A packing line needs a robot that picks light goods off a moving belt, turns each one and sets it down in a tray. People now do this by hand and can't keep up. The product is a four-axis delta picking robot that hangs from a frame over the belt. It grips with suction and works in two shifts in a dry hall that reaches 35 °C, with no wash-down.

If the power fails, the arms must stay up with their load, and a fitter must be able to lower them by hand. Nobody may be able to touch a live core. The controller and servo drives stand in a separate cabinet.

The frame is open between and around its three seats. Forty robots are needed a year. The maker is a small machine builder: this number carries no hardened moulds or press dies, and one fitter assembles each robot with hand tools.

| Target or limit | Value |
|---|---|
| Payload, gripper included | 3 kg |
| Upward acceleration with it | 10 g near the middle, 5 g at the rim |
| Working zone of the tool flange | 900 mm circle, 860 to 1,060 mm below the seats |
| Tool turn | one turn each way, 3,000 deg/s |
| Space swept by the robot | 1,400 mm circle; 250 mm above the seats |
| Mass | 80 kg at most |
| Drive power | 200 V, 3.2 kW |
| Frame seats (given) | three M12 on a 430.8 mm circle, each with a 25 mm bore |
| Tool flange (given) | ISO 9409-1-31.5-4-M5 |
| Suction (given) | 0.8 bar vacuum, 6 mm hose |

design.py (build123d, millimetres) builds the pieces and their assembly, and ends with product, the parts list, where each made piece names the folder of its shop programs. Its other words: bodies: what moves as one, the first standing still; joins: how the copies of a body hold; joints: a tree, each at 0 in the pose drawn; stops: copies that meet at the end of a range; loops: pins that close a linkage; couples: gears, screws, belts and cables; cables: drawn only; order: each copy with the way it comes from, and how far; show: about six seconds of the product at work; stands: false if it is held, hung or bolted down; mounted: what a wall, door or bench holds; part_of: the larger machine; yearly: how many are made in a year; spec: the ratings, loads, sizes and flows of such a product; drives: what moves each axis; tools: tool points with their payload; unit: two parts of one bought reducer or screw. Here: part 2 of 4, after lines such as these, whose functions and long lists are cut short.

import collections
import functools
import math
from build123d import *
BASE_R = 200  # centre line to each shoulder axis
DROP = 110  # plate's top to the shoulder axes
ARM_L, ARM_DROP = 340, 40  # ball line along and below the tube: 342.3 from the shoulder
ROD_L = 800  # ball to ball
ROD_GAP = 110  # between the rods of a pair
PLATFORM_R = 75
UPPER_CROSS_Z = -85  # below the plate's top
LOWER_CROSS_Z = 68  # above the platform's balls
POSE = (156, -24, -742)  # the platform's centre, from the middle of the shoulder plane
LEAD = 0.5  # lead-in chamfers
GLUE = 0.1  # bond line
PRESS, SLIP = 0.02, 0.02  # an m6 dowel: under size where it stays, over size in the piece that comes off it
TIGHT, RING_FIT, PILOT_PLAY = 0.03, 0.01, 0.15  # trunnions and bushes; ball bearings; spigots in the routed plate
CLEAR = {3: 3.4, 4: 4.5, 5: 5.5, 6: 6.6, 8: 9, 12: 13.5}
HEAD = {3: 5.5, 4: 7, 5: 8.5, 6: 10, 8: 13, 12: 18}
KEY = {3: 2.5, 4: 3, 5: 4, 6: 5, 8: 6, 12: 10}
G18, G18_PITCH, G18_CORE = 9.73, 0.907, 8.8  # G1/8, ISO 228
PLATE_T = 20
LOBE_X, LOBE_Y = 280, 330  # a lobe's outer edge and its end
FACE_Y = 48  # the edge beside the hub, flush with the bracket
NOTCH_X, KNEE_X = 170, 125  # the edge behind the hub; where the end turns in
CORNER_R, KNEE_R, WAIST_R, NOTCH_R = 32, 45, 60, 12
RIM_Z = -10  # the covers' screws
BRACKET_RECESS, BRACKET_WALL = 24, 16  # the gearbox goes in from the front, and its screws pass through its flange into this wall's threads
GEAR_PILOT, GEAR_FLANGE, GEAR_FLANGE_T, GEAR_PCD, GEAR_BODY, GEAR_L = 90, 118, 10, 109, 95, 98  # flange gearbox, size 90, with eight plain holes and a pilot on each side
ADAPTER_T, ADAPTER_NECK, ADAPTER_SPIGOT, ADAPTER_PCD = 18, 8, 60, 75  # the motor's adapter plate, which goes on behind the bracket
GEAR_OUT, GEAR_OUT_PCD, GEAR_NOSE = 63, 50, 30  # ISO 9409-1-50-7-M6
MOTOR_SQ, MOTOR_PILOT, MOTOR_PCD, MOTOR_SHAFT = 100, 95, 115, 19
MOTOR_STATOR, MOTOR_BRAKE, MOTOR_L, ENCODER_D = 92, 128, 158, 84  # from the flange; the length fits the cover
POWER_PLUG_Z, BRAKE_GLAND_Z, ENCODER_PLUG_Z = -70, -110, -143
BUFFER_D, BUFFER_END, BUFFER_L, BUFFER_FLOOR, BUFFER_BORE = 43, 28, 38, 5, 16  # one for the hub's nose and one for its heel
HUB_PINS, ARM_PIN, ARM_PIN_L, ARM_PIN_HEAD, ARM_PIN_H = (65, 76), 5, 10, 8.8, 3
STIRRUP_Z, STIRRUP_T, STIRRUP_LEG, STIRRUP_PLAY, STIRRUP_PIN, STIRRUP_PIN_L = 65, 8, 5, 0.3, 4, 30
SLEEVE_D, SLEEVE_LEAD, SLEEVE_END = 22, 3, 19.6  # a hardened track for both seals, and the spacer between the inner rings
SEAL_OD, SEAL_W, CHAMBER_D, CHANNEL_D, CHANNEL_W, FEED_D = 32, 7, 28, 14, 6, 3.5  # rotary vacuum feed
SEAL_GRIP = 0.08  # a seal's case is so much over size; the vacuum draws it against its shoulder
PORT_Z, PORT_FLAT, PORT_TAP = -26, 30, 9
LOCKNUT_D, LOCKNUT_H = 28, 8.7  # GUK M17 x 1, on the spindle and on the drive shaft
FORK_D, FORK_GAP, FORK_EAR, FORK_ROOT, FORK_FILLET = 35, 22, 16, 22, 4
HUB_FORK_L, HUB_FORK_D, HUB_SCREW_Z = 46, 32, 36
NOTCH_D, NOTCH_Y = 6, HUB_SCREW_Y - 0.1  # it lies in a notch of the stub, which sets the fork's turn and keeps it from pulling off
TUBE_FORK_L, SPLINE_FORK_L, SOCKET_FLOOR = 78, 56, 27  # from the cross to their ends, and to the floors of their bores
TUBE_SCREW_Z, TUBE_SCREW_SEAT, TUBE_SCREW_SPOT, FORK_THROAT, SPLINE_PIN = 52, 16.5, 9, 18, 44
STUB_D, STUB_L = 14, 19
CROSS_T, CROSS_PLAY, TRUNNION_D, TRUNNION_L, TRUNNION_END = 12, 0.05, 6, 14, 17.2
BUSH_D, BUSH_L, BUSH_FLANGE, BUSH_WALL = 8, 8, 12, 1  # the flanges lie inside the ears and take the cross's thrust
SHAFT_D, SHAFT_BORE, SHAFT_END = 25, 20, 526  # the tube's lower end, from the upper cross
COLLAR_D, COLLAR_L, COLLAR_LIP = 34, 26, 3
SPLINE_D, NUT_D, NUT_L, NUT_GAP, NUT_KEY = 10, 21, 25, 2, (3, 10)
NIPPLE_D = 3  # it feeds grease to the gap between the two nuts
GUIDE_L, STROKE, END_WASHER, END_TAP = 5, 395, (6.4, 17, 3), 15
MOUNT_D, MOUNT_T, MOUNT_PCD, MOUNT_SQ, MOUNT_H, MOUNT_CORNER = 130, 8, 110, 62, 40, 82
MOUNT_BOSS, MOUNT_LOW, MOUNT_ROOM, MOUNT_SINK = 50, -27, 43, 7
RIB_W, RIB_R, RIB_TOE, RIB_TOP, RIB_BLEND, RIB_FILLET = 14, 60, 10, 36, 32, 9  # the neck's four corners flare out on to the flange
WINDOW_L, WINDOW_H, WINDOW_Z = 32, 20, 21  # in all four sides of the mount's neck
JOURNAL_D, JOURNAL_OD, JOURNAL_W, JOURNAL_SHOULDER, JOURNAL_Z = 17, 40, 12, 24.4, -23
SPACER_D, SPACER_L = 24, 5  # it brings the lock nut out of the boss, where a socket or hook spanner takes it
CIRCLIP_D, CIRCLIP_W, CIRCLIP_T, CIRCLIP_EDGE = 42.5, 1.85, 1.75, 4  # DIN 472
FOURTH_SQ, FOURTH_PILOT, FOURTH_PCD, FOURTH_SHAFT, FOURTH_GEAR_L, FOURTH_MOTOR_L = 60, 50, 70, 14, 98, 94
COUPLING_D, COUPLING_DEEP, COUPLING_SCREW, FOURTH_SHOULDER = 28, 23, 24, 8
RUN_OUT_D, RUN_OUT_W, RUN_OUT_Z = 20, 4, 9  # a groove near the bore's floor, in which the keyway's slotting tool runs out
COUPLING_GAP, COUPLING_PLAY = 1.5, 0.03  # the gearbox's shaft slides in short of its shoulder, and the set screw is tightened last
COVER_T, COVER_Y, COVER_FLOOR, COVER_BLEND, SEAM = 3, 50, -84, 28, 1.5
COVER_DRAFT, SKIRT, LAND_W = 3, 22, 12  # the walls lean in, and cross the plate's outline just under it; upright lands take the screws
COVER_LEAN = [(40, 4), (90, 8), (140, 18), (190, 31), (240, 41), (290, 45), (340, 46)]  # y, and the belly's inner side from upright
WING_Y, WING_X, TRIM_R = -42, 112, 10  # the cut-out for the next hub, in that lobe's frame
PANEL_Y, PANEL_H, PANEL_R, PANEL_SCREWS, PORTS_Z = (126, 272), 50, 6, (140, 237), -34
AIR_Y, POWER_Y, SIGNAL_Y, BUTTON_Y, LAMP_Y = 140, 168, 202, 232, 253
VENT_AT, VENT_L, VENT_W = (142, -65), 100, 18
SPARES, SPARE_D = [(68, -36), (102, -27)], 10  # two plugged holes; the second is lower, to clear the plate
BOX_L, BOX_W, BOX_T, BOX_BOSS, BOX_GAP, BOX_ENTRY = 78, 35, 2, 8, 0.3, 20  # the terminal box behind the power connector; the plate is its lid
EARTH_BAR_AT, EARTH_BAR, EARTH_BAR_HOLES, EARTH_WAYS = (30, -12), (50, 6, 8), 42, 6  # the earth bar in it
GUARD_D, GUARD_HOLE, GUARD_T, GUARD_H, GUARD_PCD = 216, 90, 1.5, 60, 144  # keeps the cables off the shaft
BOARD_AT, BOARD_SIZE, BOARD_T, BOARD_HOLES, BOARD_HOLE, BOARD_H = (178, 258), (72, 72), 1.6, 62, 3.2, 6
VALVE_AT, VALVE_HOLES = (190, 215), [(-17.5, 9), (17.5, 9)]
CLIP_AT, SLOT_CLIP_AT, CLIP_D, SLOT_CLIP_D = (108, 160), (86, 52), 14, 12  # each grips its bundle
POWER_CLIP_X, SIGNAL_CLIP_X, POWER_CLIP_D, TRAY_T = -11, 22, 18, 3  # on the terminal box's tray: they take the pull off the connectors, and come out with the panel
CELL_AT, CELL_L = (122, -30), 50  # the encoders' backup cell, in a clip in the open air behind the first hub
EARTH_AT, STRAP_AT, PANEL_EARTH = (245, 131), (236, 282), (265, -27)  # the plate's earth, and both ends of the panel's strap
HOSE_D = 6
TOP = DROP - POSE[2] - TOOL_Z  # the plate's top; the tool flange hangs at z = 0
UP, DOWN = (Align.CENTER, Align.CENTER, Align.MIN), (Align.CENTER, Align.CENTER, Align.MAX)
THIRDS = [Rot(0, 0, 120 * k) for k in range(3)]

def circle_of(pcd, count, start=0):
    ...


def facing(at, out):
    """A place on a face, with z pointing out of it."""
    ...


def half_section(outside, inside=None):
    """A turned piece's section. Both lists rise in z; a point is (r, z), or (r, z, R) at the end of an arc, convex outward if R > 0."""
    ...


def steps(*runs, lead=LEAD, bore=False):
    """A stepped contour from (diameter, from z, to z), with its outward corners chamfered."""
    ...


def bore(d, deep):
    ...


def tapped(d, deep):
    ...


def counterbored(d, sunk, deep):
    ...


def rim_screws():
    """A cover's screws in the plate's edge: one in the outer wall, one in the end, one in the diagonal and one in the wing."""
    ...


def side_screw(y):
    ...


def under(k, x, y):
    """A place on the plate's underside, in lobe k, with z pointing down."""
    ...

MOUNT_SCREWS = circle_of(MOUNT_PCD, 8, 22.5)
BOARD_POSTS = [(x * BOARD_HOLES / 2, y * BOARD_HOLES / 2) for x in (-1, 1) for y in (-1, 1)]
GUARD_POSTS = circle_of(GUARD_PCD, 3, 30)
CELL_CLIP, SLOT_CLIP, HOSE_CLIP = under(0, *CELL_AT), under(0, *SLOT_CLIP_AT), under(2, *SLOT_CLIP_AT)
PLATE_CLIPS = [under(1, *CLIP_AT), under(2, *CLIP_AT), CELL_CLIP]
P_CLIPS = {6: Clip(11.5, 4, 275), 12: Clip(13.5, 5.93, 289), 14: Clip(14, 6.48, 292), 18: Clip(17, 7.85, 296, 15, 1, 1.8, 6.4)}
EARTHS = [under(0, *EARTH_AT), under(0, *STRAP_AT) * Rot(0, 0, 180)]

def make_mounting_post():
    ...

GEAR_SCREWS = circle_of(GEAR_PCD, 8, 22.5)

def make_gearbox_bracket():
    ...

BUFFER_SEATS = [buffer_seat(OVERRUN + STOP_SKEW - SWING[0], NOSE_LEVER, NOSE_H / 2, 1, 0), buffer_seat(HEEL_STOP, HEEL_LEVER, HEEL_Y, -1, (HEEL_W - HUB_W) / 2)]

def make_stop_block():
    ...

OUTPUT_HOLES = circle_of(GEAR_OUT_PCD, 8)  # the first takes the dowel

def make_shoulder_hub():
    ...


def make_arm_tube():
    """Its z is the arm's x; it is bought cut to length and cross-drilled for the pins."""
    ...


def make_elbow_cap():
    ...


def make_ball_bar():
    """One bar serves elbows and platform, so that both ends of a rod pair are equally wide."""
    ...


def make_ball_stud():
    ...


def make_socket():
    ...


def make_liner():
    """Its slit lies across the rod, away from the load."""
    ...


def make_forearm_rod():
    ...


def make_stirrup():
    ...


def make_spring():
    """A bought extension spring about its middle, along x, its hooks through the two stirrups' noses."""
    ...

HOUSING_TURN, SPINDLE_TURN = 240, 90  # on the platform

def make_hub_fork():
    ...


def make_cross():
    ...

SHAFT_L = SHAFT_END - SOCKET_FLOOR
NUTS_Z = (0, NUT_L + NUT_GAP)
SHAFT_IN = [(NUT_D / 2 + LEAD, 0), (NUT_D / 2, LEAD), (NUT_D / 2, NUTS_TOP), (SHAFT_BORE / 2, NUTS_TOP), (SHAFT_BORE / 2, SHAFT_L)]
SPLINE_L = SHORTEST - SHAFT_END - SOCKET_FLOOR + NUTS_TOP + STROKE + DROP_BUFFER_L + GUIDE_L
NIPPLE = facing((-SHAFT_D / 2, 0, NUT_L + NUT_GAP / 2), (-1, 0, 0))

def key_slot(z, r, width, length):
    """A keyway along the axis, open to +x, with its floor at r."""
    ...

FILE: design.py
def make_shaft_tube():
    windows = [key_slot(z + NUT_L / 2, 0, *NUT_KEY) for z in NUTS_Z]
    with BuildPart() as tube:
        revolve(half_section(steps((SHAFT_D, 0, SHAFT_L)), SHAFT_IN), Axis.Z)
        for window in windows:
            extrude(window, SHAFT_D, dir=(1, 0, 0), mode=Mode.SUBTRACT)
        with Locations(facing((SHAFT_D, 0, SHAFT_END - TUBE_SCREW_Z), (1, 0, 0))):
            bore(CLEAR[4], 2 * SHAFT_D)
        with Locations(NIPPLE):
            bore(NIPPLE_D - PRESS, SHAFT_D / 2)
    return tube.part


COLLAR_OUT = [(COLLAR_D / 2 - 1, -COLLAR_LIP), (COLLAR_D / 2, 1 - COLLAR_LIP), (COLLAR_D / 2, COLLAR_L - COLLAR_LIP - 2), (COLLAR_D / 2 - 2, COLLAR_L - COLLAR_LIP)]
COLLAR_IN = [(6, -COLLAR_LIP), (6, 0), ((SHAFT_D + GLUE) / 2, 0), ((SHAFT_D + GLUE) / 2, COLLAR_L - COLLAR_LIP - LEAD), ((SHAFT_D + GLUE) / 2 + LEAD, COLLAR_L - COLLAR_LIP)]


def make_collar():
    with BuildPart() as collar:
        revolve(half_section(COLLAR_OUT, COLLAR_IN), Axis.Z)
    return collar.part


GUIDE_OUT = steps((SHAFT_BORE - 0.5, 0, GUIDE_L))  # air passes round it
GUIDE_IN = [(SPLINE_D / 2 + 0.05, 0), (SPLINE_D / 2 + 0.05, GUIDE_L)]


def make_shaft_guide():
    with BuildPart() as guide:
        revolve(half_section(GUIDE_OUT, GUIDE_IN), Axis.Z)
    return guide.part


# ================================================================ fourth drive
FOURTH_SCREWS = circle_of(FOURTH_PCD, 4, 45)
PILOT_H = 6
MOUNT_OUT = [*steps((MOUNT_BOSS - PILOT_PLAY, MOUNT_LOW, 0), (MOUNT_D, 0, MOUNT_T)), (RIB_R, MOUNT_T), (RIB_R, RIB_TOE), (MOUNT_CORNER / 2, RIB_TOP, -RIB_BLEND),
             (MOUNT_CORNER / 2, MOUNT_H - LEAD), (MOUNT_CORNER / 2 - LEAD, MOUNT_H)]
CIRCLIP_Z = JOURNAL_Z + JOURNAL_W
ROOM_Z = CIRCLIP_Z + CIRCLIP_W + CIRCLIP_EDGE
MOUNT_IN = steps((JOURNAL_OD - 5, MOUNT_LOW, JOURNAL_Z), (JOURNAL_OD - RING_FIT, JOURNAL_Z, ROOM_Z), (MOUNT_ROOM, ROOM_Z, MOUNT_H - PILOT_H - 1),
                 (FOURTH_PILOT, MOUNT_H - PILOT_H - 1, MOUNT_H), bore=True)


def neck_outline():
    with BuildSketch() as outline:
        Rectangle(MOUNT_SQ, MOUNT_SQ)
        with PolarLocations(0, 4, 45):
            Rectangle(RIB_R + 1, RIB_W, align=(Align.MIN, Align.CENTER))
        fillet([v for v in outline.vertices() if math.hypot(v.X, v.Y) < RIB_R], RIB_FILLET)
    return outline.sketch


def make_fourth_mount():
    neck = neck_outline()
    with BuildPart() as mount:
        revolve(half_section(MOUNT_OUT, MOUNT_IN), Axis.Z)
        with BuildSketch(Plane.XY.offset(MOUNT_T)):
            Circle(MOUNT_D / 2)
            add(neck, mode=Mode.SUBTRACT)
        extrude(amount=MOUNT_H, mode=Mode.SUBTRACT)
        with BuildSketch(Plane.XZ, Plane.YZ):
            with Locations((0, WINDOW_Z)):
                SlotOverall(WINDOW_L, WINDOW_H)
        extrude(amount=MOUNT_SQ, both=True, mode=Mode.SUBTRACT)
        with Locations((0, 0, CIRCLIP_Z + CIRCLIP_W)):
            bore(CIRCLIP_D, CIRCLIP_W)
        with Locations(*[(x, y, MOUNT_T) for x, y in MOUNT_SCREWS]):
            bore(CLEAR[6], MOUNT_T)
        with Locations(*[facing((x, y, 0), (0, 0, -1)) for x, y in FOURTH_SCREWS]):
            counterbored(5, MOUNT_SINK, MOUNT_H)
    return mount.part


DRIVE_STUB_Z = UPPER_CROSS_Z + HUB_FORK_L
COUPLING_TOP, COUPLING_R = MOUNT_H - FOURTH_SHOULDER - COUPLING_GAP, (FOURTH_SHAFT + COUPLING_PLAY) / 2
COUPLING_FLOOR = COUPLING_TOP - COUPLING_DEEP
DRIVE_OUT = steps((STUB_D - SLIP, DRIVE_STUB_Z - STUB_L, DRIVE_STUB_Z), (JOURNAL_D - RING_FIT, DRIVE_STUB_Z, CIRCLIP_Z), (JOURNAL_D + 5, CIRCLIP_Z, 2), (COUPLING_D, 2, COUPLING_TOP))
DRIVE_IN = [(0, DRIVE_STUB_Z - STUB_L), (0, COUPLING_FLOOR), (COUPLING_R, COUPLING_FLOOR), (COUPLING_R, COUPLING_TOP - LEAD), (COUPLING_R + LEAD, COUPLING_TOP)]
DRIVE_KEY, KEYWAY_TO, KEYWAY_L = (5, 12), FOURTH_SHAFT / 2 + 2.3, COUPLING_TOP - RUN_OUT_Z - RUN_OUT_W / 2  # DIN 6885


def make_drive_shaft():
    with BuildPart() as shaft:
        revolve(half_section(DRIVE_OUT, DRIVE_IN), Axis.Z)
        with Locations((0, 0, RUN_OUT_Z + RUN_OUT_W)):
            bore(RUN_OUT_D, RUN_OUT_W)
        with Locations((0, 0, COUPLING_TOP)):
            Box(KEYWAY_TO, DRIVE_KEY[0], KEYWAY_L, align=(Align.MIN, Align.CENTER, Align.MAX), mode=Mode.SUBTRACT)
        with Locations(facing((0, COUPLING_D / 2, COUPLING_SCREW), (0, 1, 0))):
            bore(5, COUPLING_D / 2)
        with Locations(facing((STUB_D, -NOTCH_Y, UPPER_CROSS_Z + HUB_SCREW_Z), (1, 0, 0))):
            bore(NOTCH_D, 2 * STUB_D)
    return shaft.part


SPACER_Z = JOURNAL_Z - SPACER_L
SPACER_OUT, SPACER_IN = steps((SPACER_D, 0, SPACER_L), lead=0.3), steps((JOURNAL_D + 0.1, 0, SPACER_L), lead=0.3, bore=True)


def make_drive_spacer():
    with BuildPart() as spacer:
        revolve(half_section(SPACER_OUT, SPACER_IN), Axis.Z)
    return spacer.part


# ================================================================ covers
DRAFT = math.radians(COVER_DRAFT)
BELLY_R = (LOBE_X - BASE_R - (DROP - SKIRT) * math.tan(DRAFT)) * math.cos(DRAFT)


def cover_section(y, lean, out, top):
    """Across the lobe at y: outer wall, round belly, leaning inner side, blend and floor; out is the distance from the cover's inner skin."""
    r, blend, far = BELLY_R + out, COVER_BLEND - out, -160
    s, c = math.sin(math.radians(lean)), math.cos(math.radians(lean))
    floor, span = COVER_FLOOR - out, math.radians(90 - lean)
    keel, chine, flat = Vector(BASE_R, -DROP - r), Vector(BASE_R - r * c, -DROP - r * s), Vector(30, floor)
    rise = floor - blend * (1 - s)
    pivot = Vector(chine.X - (rise - chine.Y) * s / c - blend * c, floor - blend)
    belly = [Vector(BASE_R, -DROP) - Vector(math.sin(span * i / 12), math.cos(span * i / 12)) * r for i in range(1, 13)]
    turn = [pivot + Vector(math.sin(span * i / 8), math.cos(span * i / 8)) * blend for i in range(8, -1, -1)]
    poles = [keel, keel - (span * r / 36, 0), *belly, *(chine + (turn[0] - chine) * f for f in (0.15, 0.5, 0.85)), *turn, *(turn[-1] + (flat - turn[-1]) * f for f in (0.15, 0.5, 1))]
    flank = Edge.make_bspline(poles, [0] * 3 + list(range(len(poles) - 2)) + [len(poles) - 3] * 3, 3)
    bilge = Vector(BASE_R + r * math.cos(DRAFT), -DROP - r * math.sin(DRAFT))
    walls = Polyline(flat, (far, floor), (far, top), (bilge.X + (top - bilge.Y) * math.tan(DRAFT), top), bilge).edges()
    return Plane.XZ.offset(-y) * Face(Wire([flank, *walls, RadiusArc(bilge, keel, r).edge()]))


def cover_plan(out):
    waist, far = (0, NOTCH_X / math.cos(math.radians(30))), (THIRDS[1] * Pos(NOTCH_X, 130)).position
    with BuildSketch() as plan:
        Polygon((2 * LOBE_X, 0), (2 * LOBE_X, LOBE_Y), (KNEE_X, LOBE_Y), waist, (far.X, far.Y), (far.X, 0), align=None)
        for corner, radius in (((KNEE_X, LOBE_Y), KNEE_R), (waist, WAIST_R)):
            fillet(plan.vertices().sort_by_distance((*corner, 0))[0], radius)
        offset(amount=out, kind=Kind.INTERSECTION)
    return plan.sketch


@functools.cache
def cover_body(out, top):
    """The solid that a skin of the cover bounds, running on past its open edges."""
    sections = [cover_section(y, lean, out, top) for y, lean in COVER_LEAN]
    plan = Pos(0, 0, top) * cover_plan(out + (top + SKIRT) * math.tan(DRAFT))
    with BuildPart() as body:
        loft(sections)
        extrude(plan, 2 * DROP, dir=(0, 0, -1), taper=COVER_DRAFT, mode=Mode.INTERSECT)
        walls = [f for f in body.faces() if f.center().Y > COVER_Y and f.normal_at().Y > 0.1 and abs(f.normal_at().Z) < 0.1]
        edges = [e for f in walls for e in f.edges()]
        fillet([e for e in edges if sum(e.is_same(g) for g in edges) == 1 and e.center().Z < top - 1 and e.center().X > -150], CORNER_R + out)
    return body.part


def wing_trim():
    """What is cut from the wing, in the next lobe's frame: room for its hub, and the seam with its cover."""
    with BuildSketch() as trim:
        Polygon((0, COVER_Y - SEAM), (WING_X, COVER_Y - SEAM), (WING_X, WING_Y), (LOBE_X, WING_Y), (LOBE_X, 200), (0, 200), align=None)
        fillet(trim.vertices().sort_by_distance((WING_X, WING_Y, 0))[0], TRIM_R)
    return trim.sketch


def land(screw, inner, outer, top=0):
    """A wedge on the plate's edge at a cover screw, between two distances from that edge; its flanks run out gently."""
    rim, half, flare = Plane(screw.position + (0, 0, top - RIM_Z), Plane(screw).z_dir, (0, 0, -1)), LAND_W / 2, 4 * (outer - inner)
    outline = Wire.make_polygon([(inner, -half), (outer, -half - flare), (outer, half + flare), (inner, half)])
    return Solid.extrude(rim * Face(outline), (0, 0, -top - SKIRT - 8))


@functools.cache
def cover_shell():
    outer, inner, trim = cover_body(COVER_T, 0), cover_body(0, 10), THIRDS[1] * wing_trim()
    with BuildPart() as shell:
        add(outer)
        split(bisect_by=Plane.XZ.offset(-COVER_Y), keep=Keep.BOTTOM)
        extrude(trim, TOP, both=True, mode=Mode.SUBTRACT)
        add(inner, mode=Mode.SUBTRACT)
    return shell.part


def screwed_shell(screws):
    shell, lands, recesses = cover_shell(), [land(s, 0, COVER_T / 2) for s in screws], [land(s, COVER_T, 2 * COVER_T, 1) for s in screws]
    with BuildPart() as cover:
        add(shell)
        add(lands)
        add(recesses, mode=Mode.SUBTRACT)
        with Locations(*screws):
            Cylinder(CLEAR[4] / 2, 4 * COVER_T, mode=Mode.SUBTRACT)
    return cover.part


PLAIN_SCREWS = [*rim_screws(), side_screw(PANEL_SCREWS[1])]


def make_cover():
    return screwed_shell(PLAIN_SCREWS)


def panel_outline(gap=0, over=0):
    """Seen from outside: y across, z up."""
    with BuildSketch() as outline:
        with Locations((sum(PANEL_Y) / 2, over)):
            Rectangle(PANEL_Y[1] - PANEL_Y[0] + 2 * gap, PANEL_H + gap + over, align=(Align.CENTER, Align.MAX))
        fillet(outline.vertices().group_by(Axis.Y)[0], PANEL_R + gap)
    return outline.sketch


# On the outer skin, which leans in.
SPARE_HOLES = [facing((LOBE_X + COVER_T + (z + SKIRT) * math.tan(DRAFT), y, z), (math.cos(DRAFT), 0, -math.sin(DRAFT))) for y, z in SPARES]


def make_panel_cover():
    shell, wall = screwed_shell(rim_screws()), Plane.YZ.offset(LOBE_X)
    notch = wall * panel_outline(SEAM, 20)
    with BuildPart() as cover:
        add(shell)
        extrude(notch, 2 * COVER_T, both=True, mode=Mode.SUBTRACT)
        with BuildSketch(wall):
            with Locations(VENT_AT):
                SlotOverall(VENT_L, VENT_W)
        extrude(amount=3 * COVER_T, both=True, mode=Mode.SUBTRACT)
        with Locations(*SPARE_HOLES):
            Cylinder(SPARE_D / 2, 4 * COVER_T, mode=Mode.SUBTRACT)
    return cover.part


# The terminal box's origin is on its underside, in the middle of its closed end; x runs to the panel.
BOX_H = PANEL_H - PLATE_T - BOX_GAP
BOX_SCREWS = [(s * (BOX_W - BOX_BOSS) / 2, BOX_BOSS / 2) for s in (1, -1)]
PANEL_HOLES = [((AIR_Y, PORTS_Z), 14.2), ((POWER_Y, PORTS_Z), 20.2), ((SIGNAL_Y, PORTS_Z), 20.2), ((BUTTON_Y, PORTS_Z), 16.2), ((LAMP_Y, PORTS_Z), 8.2),
               (PANEL_EARTH, CLEAR[5]), *(((y, RIM_Z), CLEAR[4]) for y in PANEL_SCREWS), *(((POWER_Y + y, z - PANEL_H), 3.2) for y, z in BOX_SCREWS)]


def make_connector_panel():
    outline = panel_outline()
    with BuildPart() as panel:
        extrude(outline, COVER_T)
        for at, d in PANEL_HOLES:
            with Locations((*at, COVER_T)):
                bore(d, COVER_T)
    return panel.part


EARTH_BAR_Z, TAPPING_PILOT = 7, 2.3  # the bar stands on two bosses; pilot holes for 2.9 screws
EARTH_BAR_SCREWS = [(EARTH_BAR_AT[0] + s * EARTH_BAR_HOLES / 2, EARTH_BAR_AT[1]) for s in (1, -1)]
EARTH_ENTRY = (EARTH_BAR_AT[1] - 1, EARTH_BAR_Z + 2)
POWER_CLIP, SIGNAL_CLIP = Pos(POWER_CLIP_X, 0, TRAY_T) * Rot(0, 0, 90), Pos(SIGNAL_CLIP_X, SIGNAL_Y - POWER_Y, TRAY_T) * Rot(0, 0, 90)
POWER_CLIP_SCREW, SIGNAL_CLIP_SCREW = POWER_CLIP * Pos(P_CLIPS[POWER_CLIP_D].reach, 0), SIGNAL_CLIP * Pos(P_CLIPS[CLIP_D].reach, 0)


def tray_outline():
    """It reaches 10 past the middle of each clip and screw."""
    (x0, y0, _), (x1, y1, _) = POWER_CLIP_SCREW.position, SIGNAL_CLIP_SCREW.position
    with BuildSketch() as outline:
        Polygon((x0 - 10, -BOX_W / 2), (BOX_T, -BOX_W / 2), (BOX_T, BOX_W / 2 - BOX_T), (x1 + 10, BOX_W / 2 - BOX_T), (x1 + 10, y1 + 10), (x1 - 10, y1 + 10), (x0 - 10, y0 + 10), align=None)
        fillet([v for v in outline.vertices() if v.X < 0 or v.Y > y1], 4)
    return outline.sketch


def make_terminal_box():
    """The motor cables lose their sheaths inside it, so no finger that enters the vent reaches a 200 V core."""
    tray = tray_outline()
    with BuildPart() as box:
        Box(BOX_L, BOX_W, BOX_H, align=(Align.MIN, Align.CENTER, Align.MIN))
        with Locations((BOX_T, 0, BOX_T)):
            Box(BOX_L, BOX_W - 2 * BOX_T, BOX_H, align=(Align.MIN, Align.CENTER, Align.MIN), mode=Mode.SUBTRACT)
        with Locations(*[(BOX_L, y, z) for y, z in BOX_SCREWS]):
            Box(2 * BOX_BOSS, BOX_BOSS, BOX_BOSS, align=(Align.MAX, Align.CENTER, Align.CENTER))
        with Locations(*EARTH_BAR_SCREWS):
            Cylinder(BOX_BOSS / 2, EARTH_BAR_Z, align=UP)
        extrude(tray, TRAY_T)
        for place, d in ((POWER_CLIP_SCREW, 6), (SIGNAL_CLIP_SCREW, 5)):
            with Locations(place):
                bore(CLEAR[d], TRAY_T)
        with BuildSketch(Plane.YZ):
            with Locations((0, BOX_H)):
                RectangleRounded(BOX_ENTRY, 2 * BOX_ENTRY + 6, 4)
            with Locations(EARTH_ENTRY):
                Circle(2.2)
        extrude(amount=BOX_T, mode=Mode.SUBTRACT)
        with Locations(*[facing((BOX_L, y, z), (1, 0, 0)) for y, z in BOX_SCREWS]):
            bore(TAPPING_PILOT, 12)
        with Locations(*[(x, y, EARTH_BAR_Z) for x, y in EARTH_BAR_SCREWS]):
            bore(TAPPING_PILOT, EARTH_BAR_Z)
    return box.part


def make_cable_guard():
    with BuildPart() as guard:
        Cylinder(GUARD_D / 2, GUARD_T, align=DOWN)
        bore(GUARD_HOLE, GUARD_T)
        with Locations(*GUARD_POSTS):
            bore(CLEAR[4], GUARD_T)
    return guard.part


def make_brake_board():
    """The brakes' feed and release, the valve's output and the feed from the encoders' backup cell."""
    with BuildPart() as board:
        Box(*BOARD_SIZE, BOARD_T, align=UP)
        with Locations(*[(x, y, BOARD_T) for x, y in BOARD_POSTS]):
            bore(BOARD_HOLE, BOARD_T)
    return board.part


# ================================================================ bought units
def socket_head(d, z):
    """The hexagon socket in a head whose top is at z."""
    with BuildSketch(Plane.XY.offset(z)) as hexagon:
        RegularPolygon(d / 2, 6, major_radius=False)
    return Plane.XY.offset(z) * hexagon.sketch_local


@functools.cache
def make_cap_screw(d, length):
    """ISO 4762"""
    hexagon = socket_head(KEY[d], d)
    with BuildPart() as screw:
        revolve(half_section([(0.4 * d, -length), (d / 2, 0.1 * d - length), (d / 2, 0), (HEAD[d] / 2, 0), (HEAD[d] / 2, 0.9 * d), (HEAD[d] / 2 - 0.1 * d, d)]), Axis.Z)
        extrude(hexagon, 0.55 * d, dir=(0, 0, -1), mode=Mode.SUBTRACT)
    return screw.part


@functools.cache
def make_button_screw(d, length):
    """ISO 7380"""
    r, h, key = {3: (2.85, 1.65, 2), 4: (3.8, 2.2, 2.5), 5: (4.75, 2.75, 3), 6: (5.25, 3.3, 4), 8: (7, 4.4, 5)}[d]
    hexagon = socket_head(key, h)
    with BuildPart() as screw:
        revolve(half_section([(0.4 * d, -length), (d / 2, 0.1 * d - length), (d / 2, 0), (r, 0), (r, 0.15 * h), (0.4 * d, h, d)]), Axis.Z)
        extrude(hexagon, 0.6 * h, dir=(0, 0, -1), mode=Mode.SUBTRACT)
    return screw.part


@functools.cache
def make_tapping_screw(length):
    """A pan head screw 2.9 for plastics."""
    with BuildPart() as screw:
        revolve(half_section([(0.3, -length), (1.45, 2.3 - length), (1.45, 0), (2.75, 0), (2.75, 1.4), (1.8, 2.4, 1.5)]), Axis.Z)
        with Locations((0, 0, 2.4)):
            for turn in (0, 90):
                Box(3, 0.7, 1.4, rotation=(0, 0, turn), align=DOWN, mode=Mode.SUBTRACT)
    return screw.part


def make_grooved_pin():
    """ISO 8746, as it sits in its hole."""
    r = ARM_PIN / 2
    with BuildPart() as pin:
        revolve(half_section([(0.76 * r, -ARM_PIN_L), (r, 1.5 - ARM_PIN_L), (r, 0), (ARM_PIN_HEAD / 2, 0), (0, ARM_PIN_H, (ARM_PIN_HEAD**2 / 4 + ARM_PIN_H**2) / (2 * ARM_PIN_H))]), Axis.Z)
    return pin.part


def make_grease_nipple():
    wall = (SHAFT_D - NUT_D) / 2
    with BuildPart() as nipple:
        revolve(half_section([(1.3, -wall), (NIPPLE_D / 2, 0.3 - wall), (NIPPLE_D / 2, 0), (2.25, 0), (2.25, 2)], [(0.5, -wall), (0.5, 1), (1.5, 2)]), Axis.Z)
    return nipple.part


def make_hole_plug():
    r = SPARE_D / 2
    with BuildPart() as plug:
        revolve(half_section([(r - 0.5, -7), (r + 0.3, -COVER_T - 0.6), (r - 0.05, -COVER_T - 0.1), (r - 0.05, 0), (6.5, 0), (6.5, 0.6), (0, 1.6, 22)], [(r - 1, -7), (r - 1, 0), (0, 0), (0, 1.6)]), Axis.Z)
        with Locations((0, 0, -0.8)):
            for turn in (0, 90):
                Box(2 * SPARE_D, 1.4, SPARE_D, rotation=(0, 0, turn), align=DOWN, mode=Mode.SUBTRACT)
    return plug.part


def make_circlip():
    """DIN 472 40 x 1.75, sprung into its groove."""
    r, wide, lug, gap = CIRCLIP_D / 2, 3.9, 5.8, 7.6
    eyes = [(s * (gap / 2 + 2.8), 4.2 - r) for s in (1, -1)]
    with BuildPart() as clip:
        with BuildSketch():
            Circle(r)
            with Locations((0, -0.2 * wide)):
                Circle(r - 0.8 * wide, mode=Mode.SUBTRACT)
            with Locations(*eyes):
                Circle(lug / 2)
                Circle(1.25, mode=Mode.SUBTRACT)
            Circle(r, mode=Mode.INTERSECT)
            Rectangle(gap, CIRCLIP_D, align=(Align.CENTER, Align.MAX), mode=Mode.SUBTRACT)
        extrude(amount=CIRCLIP_T)
    return clip.part


def make_earth_bar():
    length, width, height = EARTH_BAR
    with BuildPart() as bar:
        Box(length, width, height, align=UP)
        with GridLocations(5.5, 0, EARTH_WAYS, 1):
            Cylinder(2.2, height + 3, align=UP)
            with Locations((0, 0, height / 2)):
                Cylinder(1.8, width, rotation=(90, 0, 0), mode=Mode.SUBTRACT)
        with Locations(*[(s * EARTH_BAR_HOLES / 2, 0, height) for s in (1, -1)]):
            bore(3.2, height)
    return bar.part


def make_set_screw():
    """ISO 4026 M5 x 6"""
    hexagon = socket_head(2.5, 0)
    with BuildPart() as screw:
        revolve(half_section([(1.9, -6), (2.5, -5.4), (2.5, 0)]), Axis.Z)
        extrude(hexagon, 2.3, dir=(0, 0, -1), mode=Mode.SUBTRACT)
    return screw.part


@functools.cache
def make_pin(d, length, hollow=0):
    """A dowel, or with a hollow a spring pin as it sits in its hole."""
    with BuildPart() as pin:
        revolve(half_section(steps((d, 0, length), lead=0.1 * d), [(hollow / 2, 0), (hollow / 2, length)]), Axis.Z)
    return pin.part


@functools.cache
def make_ring(inner, outer, width):
    """A washer, or a buffer of the slide."""
    with BuildPart() as ring:
        revolve(half_section(steps((outer, 0, width), lead=0.3), [(inner / 2, 0), (inner / 2, width)]), Axis.Z)
    return ring.part


def make_flanged_bush():
    """The back of its flange is on z = 0."""
    r, end = (BUSH_D + TIGHT) / 2, BUSH_L - BUSH_WALL
    with BuildPart() as bush:
        revolve(half_section([(BUSH_FLANGE / 2, -BUSH_WALL), (BUSH_FLANGE / 2, 0), (r, 0), (r, end - 0.6), (r - 0.2, end)], steps((TRUNNION_D + 0.03, -BUSH_WALL, end), lead=0.3, bore=True)), Axis.Z)
    return bush.part


def make_buffer():
    """A hollow barrel; its screw goes in through the open end."""
    r, end, mouth = BUFFER_D / 2, BUFFER_END / 2, BUFFER_BORE / 2
    inside = [(4.1, 0), (4.1, BUFFER_FLOOR), (mouth, BUFFER_FLOOR), (r - 8, BUFFER_L / 2, 24), (mouth, BUFFER_L, 32)]
    with BuildPart() as buffer:
        revolve(half_section([(end + 2, 0), (r, BUFFER_L / 2, 36), (end, BUFFER_L, 28)], inside), Axis.Z)
    return buffer.part


def raceway(d, width):
    return [(d / 2, 0), (d / 2, width / 2 - 2), (d / 2, width / 2 + 2, -2.5), (d / 2, width)]


def make_inner_ring(d, shoulder, width):
    with BuildPart() as ring:
        revolve(half_section(raceway(shoulder, width), steps((d, 0, width), lead=0.3, bore=True)), Axis.Z)
    return ring.part


def make_outer_ring(shoulder, d, width):
    """A ball bearing's outer ring, as one with its seals and the row of balls that runs in the inner ring's groove."""
    with BuildPart() as ring:
        revolve(half_section(steps((d, 0, width), lead=0.3), raceway(shoulder + 0.1, width)), Axis.Z)
    return ring.part


def make_key(width, length):
    """DIN 6885 A, its floor on z = 0."""
    with BuildPart() as key:
        with BuildSketch():
            SlotOverall(length, width)
        extrude(amount=width)
    return key.part


def make_shaft_seal():
    """22 x 32 x 7 with a PTFE lip, which runs dry; its closed face is on z = 0."""
    r, h, w = SLEEVE_D / 2, (SEAL_OD + SEAL_GRIP - SLEEVE_D) / 2, SEAL_W
    case = [(0.93, 0), (1, 0.1), (1, 0.9), (0.93, 1), (0.76, 1), (0.76, 0.3)]
    lip = [(0.25, 0.3), (0.12, 0.45), (0.12, 0.7), (0, 0.7), (0, 0.4), (0.16, 0.15), (0.16, 0)]
    with BuildPart() as seal:
        with BuildSketch(Plane.XZ):
            Polygon(*[(r + a * h, b * w) for a, b in case], *[(r + a * w, b * w) for a, b in lip], align=None)
        revolve(axis=Axis.Z)
    return seal.part


def make_lock_nut(d):
    r, height = LOCKNUT_D / 2, LOCKNUT_H
    with BuildPart() as nut:
        revolve(half_section([(d / 2 + 2.5, 0), (r, 1.5), (r, height - 2.5), (r - 2, height - 2.5), (r - 2.5, height)], [(d / 2, 0), (d / 2, height)]), Axis.Z)
        with PolarLocations(r, 4):
            Box(3.6, 4, height, align=UP, mode=Mode.SUBTRACT)
    return nut.part


def square_flange(side, pcd, screw, z0, z1, relieved=False):
    """A length of a servo motor's square frame; relieved, its corners make room for the screws."""
    with BuildSketch() as outline:
        Rectangle(side, side)
        Circle(pcd / 2 + screw + 1, mode=Mode.INTERSECT)
        if relieved:
            with PolarLocations(pcd / 2 - screw, 4, 45):
                Rectangle(side, side, align=(Align.MIN, Align.CENTER), mode=Mode.SUBTRACT)
    return Solid.extrude(Pos(0, 0, z0) * outline.sketch.face(), (0, 0, z1 - z0))


# Gearboxes and motors stand with their mounting face on z = 0 and their output toward +z.
MOTOR_SCREWS = circle_of(MOTOR_PCD, 4, 45)
ADAPTER_Z, ADAPTER_SCREWS, ADAPTER_SEAT = ADAPTER_T - GEAR_L, circle_of(ADAPTER_PCD, 4, 45), 10 - GEAR_L

def make_gearbox_housing():
    outside = steps((GEAR_BODY - 1, ADAPTER_Z, -2 * GEAR_FLANGE_T), (GEAR_BODY - SLIP, -2 * GEAR_FLANGE_T, -GEAR_FLANGE_T), (GEAR_FLANGE, -GEAR_FLANGE_T, 0), (GEAR_PILOT - SLIP, 0, 10), (80, 10, 20))
    inside = [(ADAPTER_SPIGOT / 2, ADAPTER_Z), (ADAPTER_SPIGOT / 2, ADAPTER_Z + 3), (18, ADAPTER_Z + 3), (18, -30), (38, -30), (38, 8), (GEAR_OUT / 2 + 0.05, 8), (GEAR_OUT / 2 + 0.05, 20)]
    with BuildPart() as housing:
        revolve(half_section(outside, inside), Axis.Z)
        with Locations(*GEAR_SCREWS):
            bore(CLEAR[5], GEAR_FLANGE_T)
        with Locations(*[facing((x, y, ADAPTER_Z), (0, 0, -1)) for x, y in ADAPTER_SCREWS]):
            tapped(5, 11)
    return housing.part


def make_gearbox_adapter():
    neck = ADAPTER_Z - ADAPTER_NECK
    flange = square_flange(MOTOR_SQ, MOTOR_PCD, 6, -GEAR_L, neck)
    with BuildPart() as adapter:
        add(flange)
        revolve(half_section(steps((MOTOR_SQ - 1, neck - 1, ADAPTER_Z), (ADAPTER_SPIGOT - SLIP, ADAPTER_Z, ADAPTER_Z + 2))), Axis.Z)
        revolve(half_section([(MOTOR_PILOT / 2, -GEAR_L), (MOTOR_PILOT / 2, 4 - GEAR_L), (11, 4 - GEAR_L), (11, -91), (22, -91), (22, ADAPTER_Z + 2)]), Axis.Z, mode=Mode.SUBTRACT)
        with Locations(*[facing((x, y, -GEAR_L), (0, 0, -1)) for x, y in ADAPTER_SCREWS]):
            counterbored(5, GEAR_L + ADAPTER_SEAT, ADAPTER_T)
        with Locations(*[(x, y, neck) for x, y in MOTOR_SCREWS]):
            bore(6, ADAPTER_T - ADAPTER_NECK)
        with Locations(clamp_screw_place(*CLAMP)):
            Cylinder(4.5, MOTOR_SQ, align=UP, mode=Mode.SUBTRACT)  # the key's way to the clamp screw
    return adapter.part


def make_gearbox_output():
    """The planet carrier with its flange, in the unit's own preloaded bearings."""
    with BuildPart() as output:
        revolve(half_section(steps((75.9, -29.95, 7.95), (GEAR_OUT - 0.02, 7.95, GEAR_NOSE))), Axis.Z)
        with Locations((0, 0, GEAR_NOSE)):
            bore(31.5, 6)
        with Locations(*[(x, y, GEAR_NOSE) for x, y in OUTPUT_HOLES[1:]]):
            bore(6, 12)
        with Locations((*OUTPUT_HOLES[0], GEAR_NOSE)):
            bore(6 - PRESS, 7)
    return output.part


CLAMP_Z, CLAMP, SMALL_CLAMP = -85, (36, MOTOR_SHAFT, 4), (26, FOURTH_SHAFT, 3)  # outside, bore, screw


def clamp_screw_place(d, shaft, screw):
    return facing(((d + shaft) / 4, screw, CLAMP_Z), (0, 1, 0))


def clamp_hub(d, shaft, screw, top):
    """A gearbox's sun shaft, with the slit hub that grips the motor's shaft."""
    with BuildPart() as hub:
        revolve(half_section(steps((d - 0.1, -90, top))), Axis.Z)
        with Locations(facing((0, 0, -90), (0, 0, -1))):
            bore(shaft, 34)
        with Locations((0, 0, -90)):
            Box(d, 1, 14, align=(Align.MIN, Align.CENTER, Align.MIN), mode=Mode.SUBTRACT)
        with Locations(clamp_screw_place(d, shaft, screw)):
            Cylinder(HEAD[screw] / 2 + 0.2, d, align=UP, mode=Mode.SUBTRACT)
            bore(CLEAR[screw], screw)
            bore(screw, d)
    return hub.part


def make_gearbox_input():
    return clamp_hub(*CLAMP, -30.1)


def make_motor_stator():
    flange, frame = square_flange(MOTOR_SQ, MOTOR_PCD, 6, -10, 0), square_flange(MOTOR_SQ, MOTOR_PCD, 6, -MOTOR_STATOR, -10, True)
    with BuildPart() as stator:
        add([flange, frame])
        Cylinder(MOTOR_PILOT / 2 - 0.01, 3, align=UP)
        with Locations((0, 0, 3)):
            bore(25.05, MOTOR_STATOR + 3)
        with Locations((0, 0, -16)):
            bore(46, 66)
        with Locations(*MOTOR_SCREWS):
            bore(CLEAR[6], 10)
    return stator.part


def make_motor_rotor():
    with BuildPart() as rotor:
        revolve(half_section(steps((12, 8 - MOTOR_L, -MOTOR_BRAKE), (25, -MOTOR_BRAKE, -81.95), (45, -81.95, -16.05), (25, -16.05, 3), (MOTOR_SHAFT - 0.01, 3, 40))), Axis.Z)
    return rotor.part


def make_motor_brake():
    frame = square_flange(MOTOR_SQ - 2, MOTOR_PCD, 6, -MOTOR_BRAKE, -MOTOR_STATOR, True)
    with BuildPart() as brake:
        add(frame)
        with Locations((0, 0, -MOTOR_STATOR)):
            bore(25.1, MOTOR_BRAKE - MOTOR_STATOR)
        with Locations(facing((MOTOR_SQ / 2 - 1, 0, BRAKE_GLAND_Z), (1, 0, 0))):
            Cylinder(5, 5, align=UP)
    return brake.part


def make_motor_encoder():
    with BuildPart() as encoder:
        revolve(half_section([(ENCODER_D / 2 - 4, -MOTOR_L), (ENCODER_D / 2, 4 - MOTOR_L, 4), (ENCODER_D / 2, -MOTOR_BRAKE)]), Axis.Z)
        with Locations((0, 0, ENCODER_PLUG_Z)):
            Box(ENCODER_D / 2 + 2, 24, 22, align=(Align.MIN, Align.CENTER, Align.CENTER))
        with Locations((0, 0, -MOTOR_BRAKE)):
            bore(12.2, MOTOR_L - MOTOR_BRAKE - 7)
    return encoder.part


def make_angled_plug(d):
    """A motor's socket with its keyed, angled plug; the cable leaves toward -y."""
    with BuildPart() as plug:
        Box(d + 2, d + 2, 3, align=UP)
        Cylinder(d / 2, d, align=UP)
        with Locations((0, 0, 5)):
            Cylinder(d / 2 + 1.5, d / 4, align=UP)
        with Locations(Pos(0, 0, d) * Rot(90, 0, 0)):
            Sphere(d / 2 - 1)
            Cylinder(d / 2 - 2, d, align=UP)
    return plug.part


def make_fourth_gearbox():
    parts = [square_flange(FOURTH_SQ, FOURTH_PCD, 5, z0, z1, relieved) for z0, z1, relieved in ((-12, 0, False), (14 - FOURTH_GEAR_L, -12, True), (-FOURTH_GEAR_L, 14 - FOURTH_GEAR_L, False))]
    with BuildPart() as housing:
        add(parts)
        Cylinder(FOURTH_PILOT / 2 - 0.01, PILOT_H, align=UP)
        revolve(half_section([(FOURTH_PILOT / 2, -FOURTH_GEAR_L), (FOURTH_PILOT / 2, 4 - FOURTH_GEAR_L), (9, 4 - FOURTH_GEAR_L), (9, -90.1), (17, -90.1), (17, -79), (13, -79), (13, -45),
                              (20, -45), (20, -10), (8.55, -10), (8.55, PILOT_H)]), Axis.Z, mode=Mode.SUBTRACT)
        for z, deep in ((0, 12), (14 - FOURTH_GEAR_L, 14)):
            with Locations(*[(x, y, z) for x, y in FOURTH_SCREWS]):
                bore(5, deep)
        with Locations(clamp_screw_place(*SMALL_CLAMP)):
            Cylinder(3.5, FOURTH_SQ, align=UP, mode=Mode.SUBTRACT)  # the key's way to the clamp screw
    return housing.part


KEY_Z = FOURTH_SHOULDER + 2 + DRIVE_KEY[1] / 2


def make_fourth_output():
    slot = key_slot(KEY_Z, FOURTH_SHAFT / 2 - 3, *DRIVE_KEY)
    with BuildPart() as output:
        revolve(half_section(steps((39.9, -44.95, -10.05), (17, -10.05, FOURTH_SHOULDER), (FOURTH_SHAFT - 0.01, FOURTH_SHOULDER, 28))), Axis.Z)
        extrude(slot, 5, dir=(1, 0, 0), mode=Mode.SUBTRACT)
    return output.part


def make_fourth_input():
    return clamp_hub(*SMALL_CLAMP, -45.1)


FOURTH_ENCODER = 22
FOURTH_PLUGS_Z = (-24, 11 - FOURTH_MOTOR_L)


def make_fourth_flange():
    parts = [square_flange(FOURTH_SQ, FOURTH_PCD, 5, -6, 0), square_flange(FOURTH_SQ, FOURTH_PCD, 5, -12, -6, True)]
    with BuildPart() as flange:
        add(parts)
        Cylinder(FOURTH_PILOT / 2 - 0.01, 3, align=UP)
        with Locations((0, 0, 3)):
            bore(15.05, 15)
        with Locations(*FOURTH_SCREWS):
            bore(CLEAR[5], 6)
    return flange.part


def make_fourth_stator():
    frame = square_flange(FOURTH_SQ, FOURTH_PCD, 5, FOURTH_ENCODER - FOURTH_MOTOR_L, -12, True)
    with BuildPart() as stator:
        add(frame)
        with Locations((0, 0, -12)):
            bore(15.05, FOURTH_MOTOR_L)
            bore(28, 48)
        with Locations((FOURTH_SQ / 2, 0, FOURTH_PLUGS_Z[0])):
            Box(8, 18, 12)
    return stator.part


def make_fourth_encoder():
    frame = square_flange(FOURTH_SQ - 2, FOURTH_PCD, 5, -FOURTH_MOTOR_L, FOURTH_ENCODER - FOURTH_MOTOR_L, True)
    with BuildPart() as encoder:
        add(frame)
        fillet(encoder.edges().group_by(Axis.Z)[0], 4)
        with Locations((FOURTH_SQ / 2 - 1, 0, FOURTH_PLUGS_Z[1])):
            Box(8, 16, 10)
    return encoder.part


def make_fourth_rotor():
    with BuildPart() as rotor:
        revolve(half_section(steps((15, -70, -59.95), (27, -59.95, -12.05), (15, -12.05, 3), (FOURTH_SHAFT - 0.01, 3, 30))), Axis.Z)
    return rotor.part


BALL_TRACKS, TRACK_D = circle_of(SPLINE_D + 0.6, 2, 90), 2.4


def make_spline_shaft():
    """Its z runs up from the floor of its fork."""
    with BuildPart() as shaft:
        revolve(half_section(steps((SPLINE_D - 0.01, 0, SPLINE_L))), Axis.Z)
        with Locations(*BALL_TRACKS):
            Cylinder(TRACK_D / 2, SPLINE_L, align=UP, mode=Mode.SUBTRACT)
        with Locations((0, 0, SPLINE_L)):
            bore(6, END_TAP)
        with Locations(facing((SPLINE_D, 0, SPLINE_PIN - SOCKET_FLOOR), (1, 0, 0))):
            bore(4, 2 * SPLINE_D)
    return shaft.part


KEY_FLOOR = NUT_D / 2 - 1.5


def make_spline_nut():
    slot = key_slot(NUT_L / 2, KEY_FLOOR, *NUT_KEY)
    with BuildPart() as nut:
        revolve(half_section(steps((NUT_D - 0.04, 0, NUT_L), lead=0.3), [(SPLINE_D / 2 + 0.03, 0), (SPLINE_D / 2 + 0.03, NUT_L)]), Axis.Z)
        with Locations(*BALL_TRACKS):
            Cylinder(TRACK_D / 2 - 0.02, NUT_L, align=UP)
        extrude(slot, 3, dir=(1, 0, 0), mode=Mode.SUBTRACT)
    return nut.part


def hexagon(flats, z0, z1):
    return Solid.extrude(Pos(0, 0, z0) * RegularPolygon(flats / 2, 6, major_radius=False).face(), (0, 0, z1 - z0))


def make_nut(d, flats, height, collar=0):
    """The collar holds a nylon insert."""
    body = hexagon(flats, 0, height)
    with BuildPart() as nut:
        add(body)
        Cone(0.48 * flats + 1.73 * height, 0.48 * flats, height, align=UP, mode=Mode.INTERSECT)
        if collar:
            with Locations((0, 0, height)):
                Cone(0.47 * flats, 0.4 * flats, collar, align=UP)
        Cylinder(d / 2, height + collar, align=UP, mode=Mode.SUBTRACT)
    return nut.part


def make_valve_screw():
    """ISO 4017 M3 x 25: a spanner reaches it between plate and motor."""
    head = hexagon(5.5, 0, 2)
    with BuildPart() as screw:
        revolve(half_section([(1.15, -25), (1.5, -24.65), (1.5, 0)]), Axis.Z)
        add(head)
    return screw.part


def make_cell():
    with BuildPart() as cell:
        revolve(half_section(steps((CLIP_D, -CELL_L / 2, CELL_L / 2))), Axis.Z)
    return cell.part


def make_connector(rings, pin, key):
    """An M23 panel socket with an M20 x 1.5 tail. rings: the pitch circle and number of each ring of pins; key: its angle."""
    with BuildPart() as connector:
        revolve(half_section(steps((17, -24, -10), (20, -10, 0), (26, 0, 4), (23, 4, 18))), Axis.Z)
        with Locations((0, 0, 18)):
            bore(19, 11)
        with Locations(*[(x, y, 7) for ring in rings for x, y in circle_of(*ring)]):
            Cylinder(pin / 2, 7, align=UP)
        with Locations(Rot(0, 0, key) * Pos(0, 9.5, 7)):
            Box(2, 2, 9, align=UP)
    return connector.part


def make_air_bulkhead():
    collar = hexagon(17, 0, 4)
    with BuildPart() as bulkhead:
        revolve(half_section(steps((14, -20, 0), (12, 0, 12))), Axis.Z)
        add(collar)
        with Locations((0, 0, 12)):
            bore(HOSE_D + 0.2, 32)
    return bulkhead.part


def make_release_button():
    with BuildPart() as button:
        revolve(half_section(steps((14, -26, -15), (16, -15, 0), (18, 0, 2), (12, 2, 3), lead=0.3)), Axis.Z)
        with Locations((-4, 0, -26), (4, 0, -26)):
            Box(0.5, 2.8, 7, align=DOWN)
    return button.part


def make_lamp():
    with BuildPart() as lamp:
        revolve(half_section([(3.6, -18), (4, -17.6), (4, 0), (5, 0), (5, 1), (4.5, 1.5), (2.5, 1.5), (0, 3, 3)]), Axis.Z)
    return lamp.part


FITTING_H, FITTING_L = 14, 21


def make_elbow_fitting():
    """G1/8, the hose going in from +x."""
    collar = hexagon(13, 0, 5)
    with BuildPart() as fitting:
        revolve(half_section([(G18 / 2 - LEAD, -6), (G18 / 2, -5.5), (G18 / 2, 0), (6.2, 0), (6.2, FITTING_H)]), Axis.Z)
        add(collar)
        with Locations(Pos(0, 0, FITTING_H) * Rot(0, 90, 0)):
            Sphere(6.4)
            Cylinder(6, FITTING_L, align=UP)
            Cylinder(HOSE_D / 2 + 0.1, FITTING_L, align=UP, mode=Mode.SUBTRACT)
        with Locations((0, 0, FITTING_H)):
            bore(4.2, FITTING_H + 6)
    return fitting.part


def make_port_plug():
    head = hexagon(13, 2, 9)
    with BuildPart() as plug:
        revolve(half_section(steps((G18, -6, 0), (14, 0, 2))), Axis.Z)
        add(head)
    return plug.part


VALVE_PORTS = [Plane((x, side * 13.5, 9), (-1, 0, 0), (0, side, 0)).location for x, side in ((0, 1), (-8, -1), (8, -1))]  # cup, vacuum, vent


def make_vacuum_valve():
    with BuildPart() as valve:
        Box(44, 27, 18, align=UP)
        with Locations((18, 0, 0.3)):
            Box(90, 25, 17.4, align=UP)
        with Locations((48, 25, 1)):
            Box(25, 26, 16, align=UP)
        with Locations(*[(x, y, 18) for x, y in VALVE_HOLES]):
            bore(3.3, 18)
        with Locations(*VALVE_PORTS):
            bore(G18, 8)
    return valve.part


def make_standoff(d, flats, length, stud):
    body = hexagon(flats, 0, length)
    with BuildPart() as standoff:
        add(body)
        Cylinder(d / 2, stud, align=DOWN)
        with Locations((0, 0, length)):
            bore(d, min(length - 1, 10))
    return standoff.part


def clip_height(d):
    """From the plate to the middle of a P-clip's loop."""
    return d / 2 + P_CLIPS[d].band + P_CLIPS[d].lining


def clip_legs(d):
    return 2 * P_CLIPS[d].band + 0.2


def make_clip_band(d):
    """A P-clip's steel band, lying on z = 0 with its screw toward +x."""
    clip, middle = P_CLIPS[d], clip_height(d)
    r, bend, end, upper = middle - clip.band / 2, 1.5 + clip.band / 2, clip.reach + clip.width / 2, clip_legs(d) - clip.band / 2
    fall = math.degrees(math.asin((middle - upper - bend) / (r + bend)))
    knee = (r + bend) * math.cos(math.radians(fall))
    with BuildPart() as band:
        with BuildLine(Plane.XZ) as path:
            Line((end, clip.band / 2), (0, clip.band / 2))
            CenterArc((0, middle), r, -90, -270 - fall)
            CenterArc((knee, upper + bend), bend, 180 - fall, 90 + fall)
            Line((knee, upper), (end, upper))
        with BuildSketch(Plane((end, 0, clip.band / 2), (0, 1, 0), (-1, 0, 0))):
            Rectangle(clip.width, clip.band)
        sweep(path=path.line)
        with Locations((clip.reach, 0, clip_legs(d))):
            bore(clip.hole, clip_legs(d))
        fillet(band.edges().filter_by(Axis.Z).group_by(Axis.X)[-1], 0.4 * clip.width)
    return band.part


def make_clip_lining(d):
    """The rubber channel that grips the band's edges."""
    clip = P_CLIPS[d]
    with BuildPart() as lining:
        with BuildSketch(Plane.YZ) as channel:
            with Locations((0, (clip.band + clip.lining - 0.8) / 2)):
                Rectangle(clip.width + 2.4, clip.band + clip.lining + 0.8)
            with Locations((0, clip.band / 2)):
                Rectangle(clip.width + 0.1, clip.band + 0.1, mode=Mode.SUBTRACT)
            with Locations((0, -0.5)):
                Rectangle(clip.width - 4, 1.2, mode=Mode.SUBTRACT)
        extrude(amount=clip.straight)
        revolve(channel.sketch, Axis((0, 0, clip_height(d)), (0, 1, 0)), clip.arc)
        split(bisect_by=Plane.XY)
    return lining.part


def make_earth_lug():
    with BuildPart() as lug:
        Cylinder(4.75, 0.8, align=UP)
        Box(9, 3.4, 0.8, align=(Align.MIN, Align.CENTER, Align.MIN))
        with Locations(Pos(7, 0, 2.3) * Rot(0, 90, 0)):
            Cylinder(2.2, 10, align=UP)
        with Locations((0, 0, 0.8)):
            bore(5.3, 0.8)
    return lug.part


def hose_off(d):
    return d / 2 + HOSE_D / 2 + 1


def make_hose_tie(d):
    """A cable tie round a tube, with the hose in its saddle at +x."""
    with BuildPart() as tie:
        with BuildSketch():
            Circle(d / 2 + 1)
            with Locations((hose_off(d), 0)):
                Circle(HOSE_D / 2 + 1.2)
                Circle(HOSE_D / 2 + 0.2, mode=Mode.SUBTRACT)
            Circle(d / 2, mode=Mode.SUBTRACT)
        extrude(amount=2, both=True)
    return tie.part


# ================================================================ the pose
def frame(origin, x, z):
    return Plane(origin=origin, x_dir=x, z_dir=z).location


def way(place, *v):
    """A direction of that place, in the robot's frame."""
    return (place * Pos(*v)).position - place.position


def spot(place, *p):
    return (place * Pos(*p)).position


def arm_angle(k, centre):
    """Degrees below level of arm k when the platform's centre is there."""
    p = spot(THIRDS[k].inverse(), *centre)
    out, crank = p.X + PLATFORM_R - BASE_R, math.hypot(ARM_L, ARM_DROP)
    reach = math.hypot(out, p.Z)
    inside = math.acos((crank**2 + reach**2 + p.Y**2 - ROD_L**2) / (2 * crank * reach))
    return math.degrees(math.atan2(-p.Z, out) - inside - math.atan2(ARM_DROP, ARM_L))


ANGLES = [arm_angle(k, POSE) for k in range(3)]
BASE = Pos(0, 0, TOP)
LOBES = [BASE * turn for turn in THIRDS]
BRACKETS = [lobe * frame((BASE_R, FACE_Y, -DROP), (-1, 0, 0), (0, -1, 0)) for lobe in LOBES]
GEARBOXES = [bracket * Pos(0, 0, GEAR_FLANGE_T - BRACKET_RECESS) for bracket in BRACKETS]
MOTORS = [gearbox * Pos(0, 0, -GEAR_L) for gearbox in GEARBOXES]
ARMS = [lobe * Pos(BASE_R, 0, -DROP) * Rot(0, angle, 0) for lobe, angle in zip(LOBES, ANGLES)]
HUBS = [arm * Rot(90, 0, 0) for arm in ARMS]
OUTPUTS = [hub * Pos(0, 0, GEAR_FLANGE_T - BRACKET_RECESS - FACE_Y) for hub in HUBS]
STOPS = [lobe * Pos(BASE_R, 0, -DROP) * Rot(90, 0, 0) for lobe in LOBES]
BUFFERS = [stop * place for stop in STOPS for place in BUFFER_SEATS]
TUBES = [arm * Rot(0, 90, 0) for arm in ARMS]
ELBOWS = [tube * Pos(0, 0, ARM_L) for tube in TUBES]
PLATFORM = Pos(0, 0, TOP - DROP) * Pos(*POSE)
HOUSING = PLATFORM * Rot(0, 0, HOUSING_TURN)
BARS = [arm * frame((ARM_L, 0, -ARM_DROP), (0, 0, 1), (0, 1, 0)) for arm in ARMS] + [PLATFORM * turn * frame((PLATFORM_R, 0, 0), (-1, 0, 0), (0, 1, 0)) for turn in THIRDS]
STUDS = [bar * Rot(flip, 0, 0) * Pos(0, 0, ROD_GAP / 2) for bar in BARS for flip in (180, 0)]


def rod_place(elbow, wrist):
    along, inward = (wrist.position - elbow.position).normalized(), way(elbow, 0, 0, -1)
    return frame(elbow.position, inward - along * inward.dot(along), along)


RODS = [rod_place(STUDS[i], STUDS[i + 6]) for i in range(6)]
SOCKETS = [rod * end for rod in RODS for end in (Location(), Pos(0, 0, ROD_L) * Rot(180, 0, 0))]
STIRRUPS = [frame(spot(s, 0, 0, STIRRUP_Z), way(STUDS[i // 2], 0, 0, -1), way(STUDS[i // 2], 0, 0, -1).cross(way(s, 0, 1, 0))) for i, s in enumerate(SOCKETS)]
TIES = [(4 * k + end, 4 * k + end + 2) for k in range(3) for end in (0, 1)]  # the two stirrups of each spring

UPPER, LOWER = spot(BASE, 0, 0, UPPER_CROSS_Z), spot(PLATFORM, 0, 0, LOWER_CROSS_Z)
SHAFT_UP = (UPPER - LOWER).normalized()
HUB_PIN = Vector(0, 1, 0)  # the hub forks' pins; the two long forks' pins lie in one plane too
LONG_PIN = HUB_PIN.cross(SHAFT_UP).normalized()
SPAN = (UPPER - LOWER).length
HUB_FORKS = [frame(UPPER, HUB_PIN, (0, 0, -1)), frame(LOWER, HUB_PIN, (0, 0, 1))]
TUBE_FORK, SPLINE_FORK = frame(UPPER, LONG_PIN, SHAFT_UP), frame(LOWER, LONG_PIN, -SHAFT_UP)
FORKS = [HUB_FORKS[0], TUBE_FORK, HUB_FORKS[1], SPLINE_FORK]
CROSSES = [frame(at, HUB_PIN, HUB_PIN.cross(LONG_PIN)) for at in (UPPER, LOWER)]
EARS = [f * Rot(0, s, 0) * Pos(0, 0, FORK_GAP / 2) for f in FORKS for s in (90, -90)]
SHAFT = TUBE_FORK * Pos(0, 0, -SHAFT_END)
SPLINE = frame(LOWER + SHAFT_UP * SOCKET_FLOOR, LONG_PIN, SHAFT_UP)
SPINDLE, DRIVE = PLATFORM * Rot(0, 0, SPINDLE_TURN), BASE * Rot(0, 0, 90)
FOURTH = BASE * Pos(0, 0, MOUNT_H) * Rot(180, 0, 0)
FOURTH_OUT = FOURTH * Rot(0, 0, -90)
FOURTH_MOTOR = FOURTH * Pos(0, 0, -FOURTH_GEAR_L)

PANEL = BASE * Plane.YZ.offset(LOBE_X).location
PANEL_PORTS = [PANEL * Pos(y, PORTS_Z, COVER_T) for y in (AIR_Y, POWER_Y, SIGNAL_Y, BUTTON_Y, LAMP_Y)]
BOX = BASE * Pos(LOBE_X - BOX_L, POWER_Y, -PANEL_H)
CABLE_CLIPS = [*(BASE * place for place in PLATE_CLIPS), BOX * SIGNAL_CLIP]
BOARD = BASE * under(0, *BOARD_AT) * Pos(0, 0, BOARD_H)
GUARD = BASE * Pos(0, 0, -PLATE_T - GUARD_H)
CELL = BASE * CELL_CLIP * Pos(0, 0, clip_height(CLIP_D)) * Rot(90, 0, 0)
LUGS = [*(BASE * place for place in EARTHS), PANEL * Pos(*PANEL_EARTH) * Rot(0, 180, 0) * Rot(0, 0, -90)]
COVER_SCREWS = [lobe * s for lobe in LOBES for s in rim_screws()] + [lobe * side_screw(PANEL_SCREWS[1]) for lobe in LOBES[1:]] + [BASE * side_screw(y) for y in PANEL_SCREWS]
POWER_PLUG, ENCODER_PLUG = 22, 16
POWER_PLUGS = [motor * Pos(MOTOR_SQ / 2, 0, POWER_PLUG_Z) * Rot(0, 90, 0) for motor in MOTORS]
ENCODER_PLUGS = [motor * Pos(ENCODER_D / 2 + 2, 0, ENCODER_PLUG_Z) * Rot(0, 90, 0) for motor in MOTORS]
PORT_FITTING = HOUSING * Pos(PORT_FLAT, 0, PORT_Z) * Rot(0, 90, 0) * Rot(0, 0, -30)
ARM_TIES = [TUBES[2] * Pos(0, 0, z) * Rot(0, 0, 180) for z in (140, 270)]
ROD_TIES = [RODS[4] * Pos(0, 0, z) * Rot(0, 0, 180) for z in (170, 430, 690)]


def across(place, z, length):
    """A pin of that length through the axis at z, along x."""
    return place * Pos(-length / 2, 0, z) * Rot(0, 90, 0)


def key_place(place, z, floor):
    return place * Pos(floor, 0, z) * Rot(0, 90, 0)


if __name__ == "__main__":
    post, bracket, hub, arm_tube, elbow_cap = make_mounting_post(), make_gearbox_bracket(), make_shoulder_hub(), make_arm_tube(), make_elbow_cap()
    bar, stud, socket, liner, rod, stirrup, spring = make_ball_bar(), make_ball_stud(), make_socket(), make_liner(), make_forearm_rod(), make_stirrup(), make_spring()
    gear_housing, gear_output, gear_input, adapter = make_gearbox_housing(), make_gearbox_output(), make_gearbox_input(), make_gearbox_adapter()
    stator, rotor, brake, encoder = make_motor_stator(), make_motor_rotor(), make_motor_brake(), make_motor_encoder()
    power_plug, encoder_plug, cover = make_angled_plug(POWER_PLUG), make_angled_plug(ENCODER_PLUG), make_cover()
    stop_block, buffer, arm_pin, hole_plug = make_stop_block(), make_buffer(), make_grooved_pin(), make_hole_plug()
    hub_fork, cross, spline_nut, nut_key, seal = make_hub_fork(), make_cross(), make_spline_nut(), make_key(*NUT_KEY), make_shaft_seal()
    bush, fitting, connector_nut = make_flanged_bush(), make_elbow_fitting(), make_nut(20, 24, 3)
    clip_band, clip_lining = make_clip_band(CLIP_D), make_clip_lining(CLIP_D)
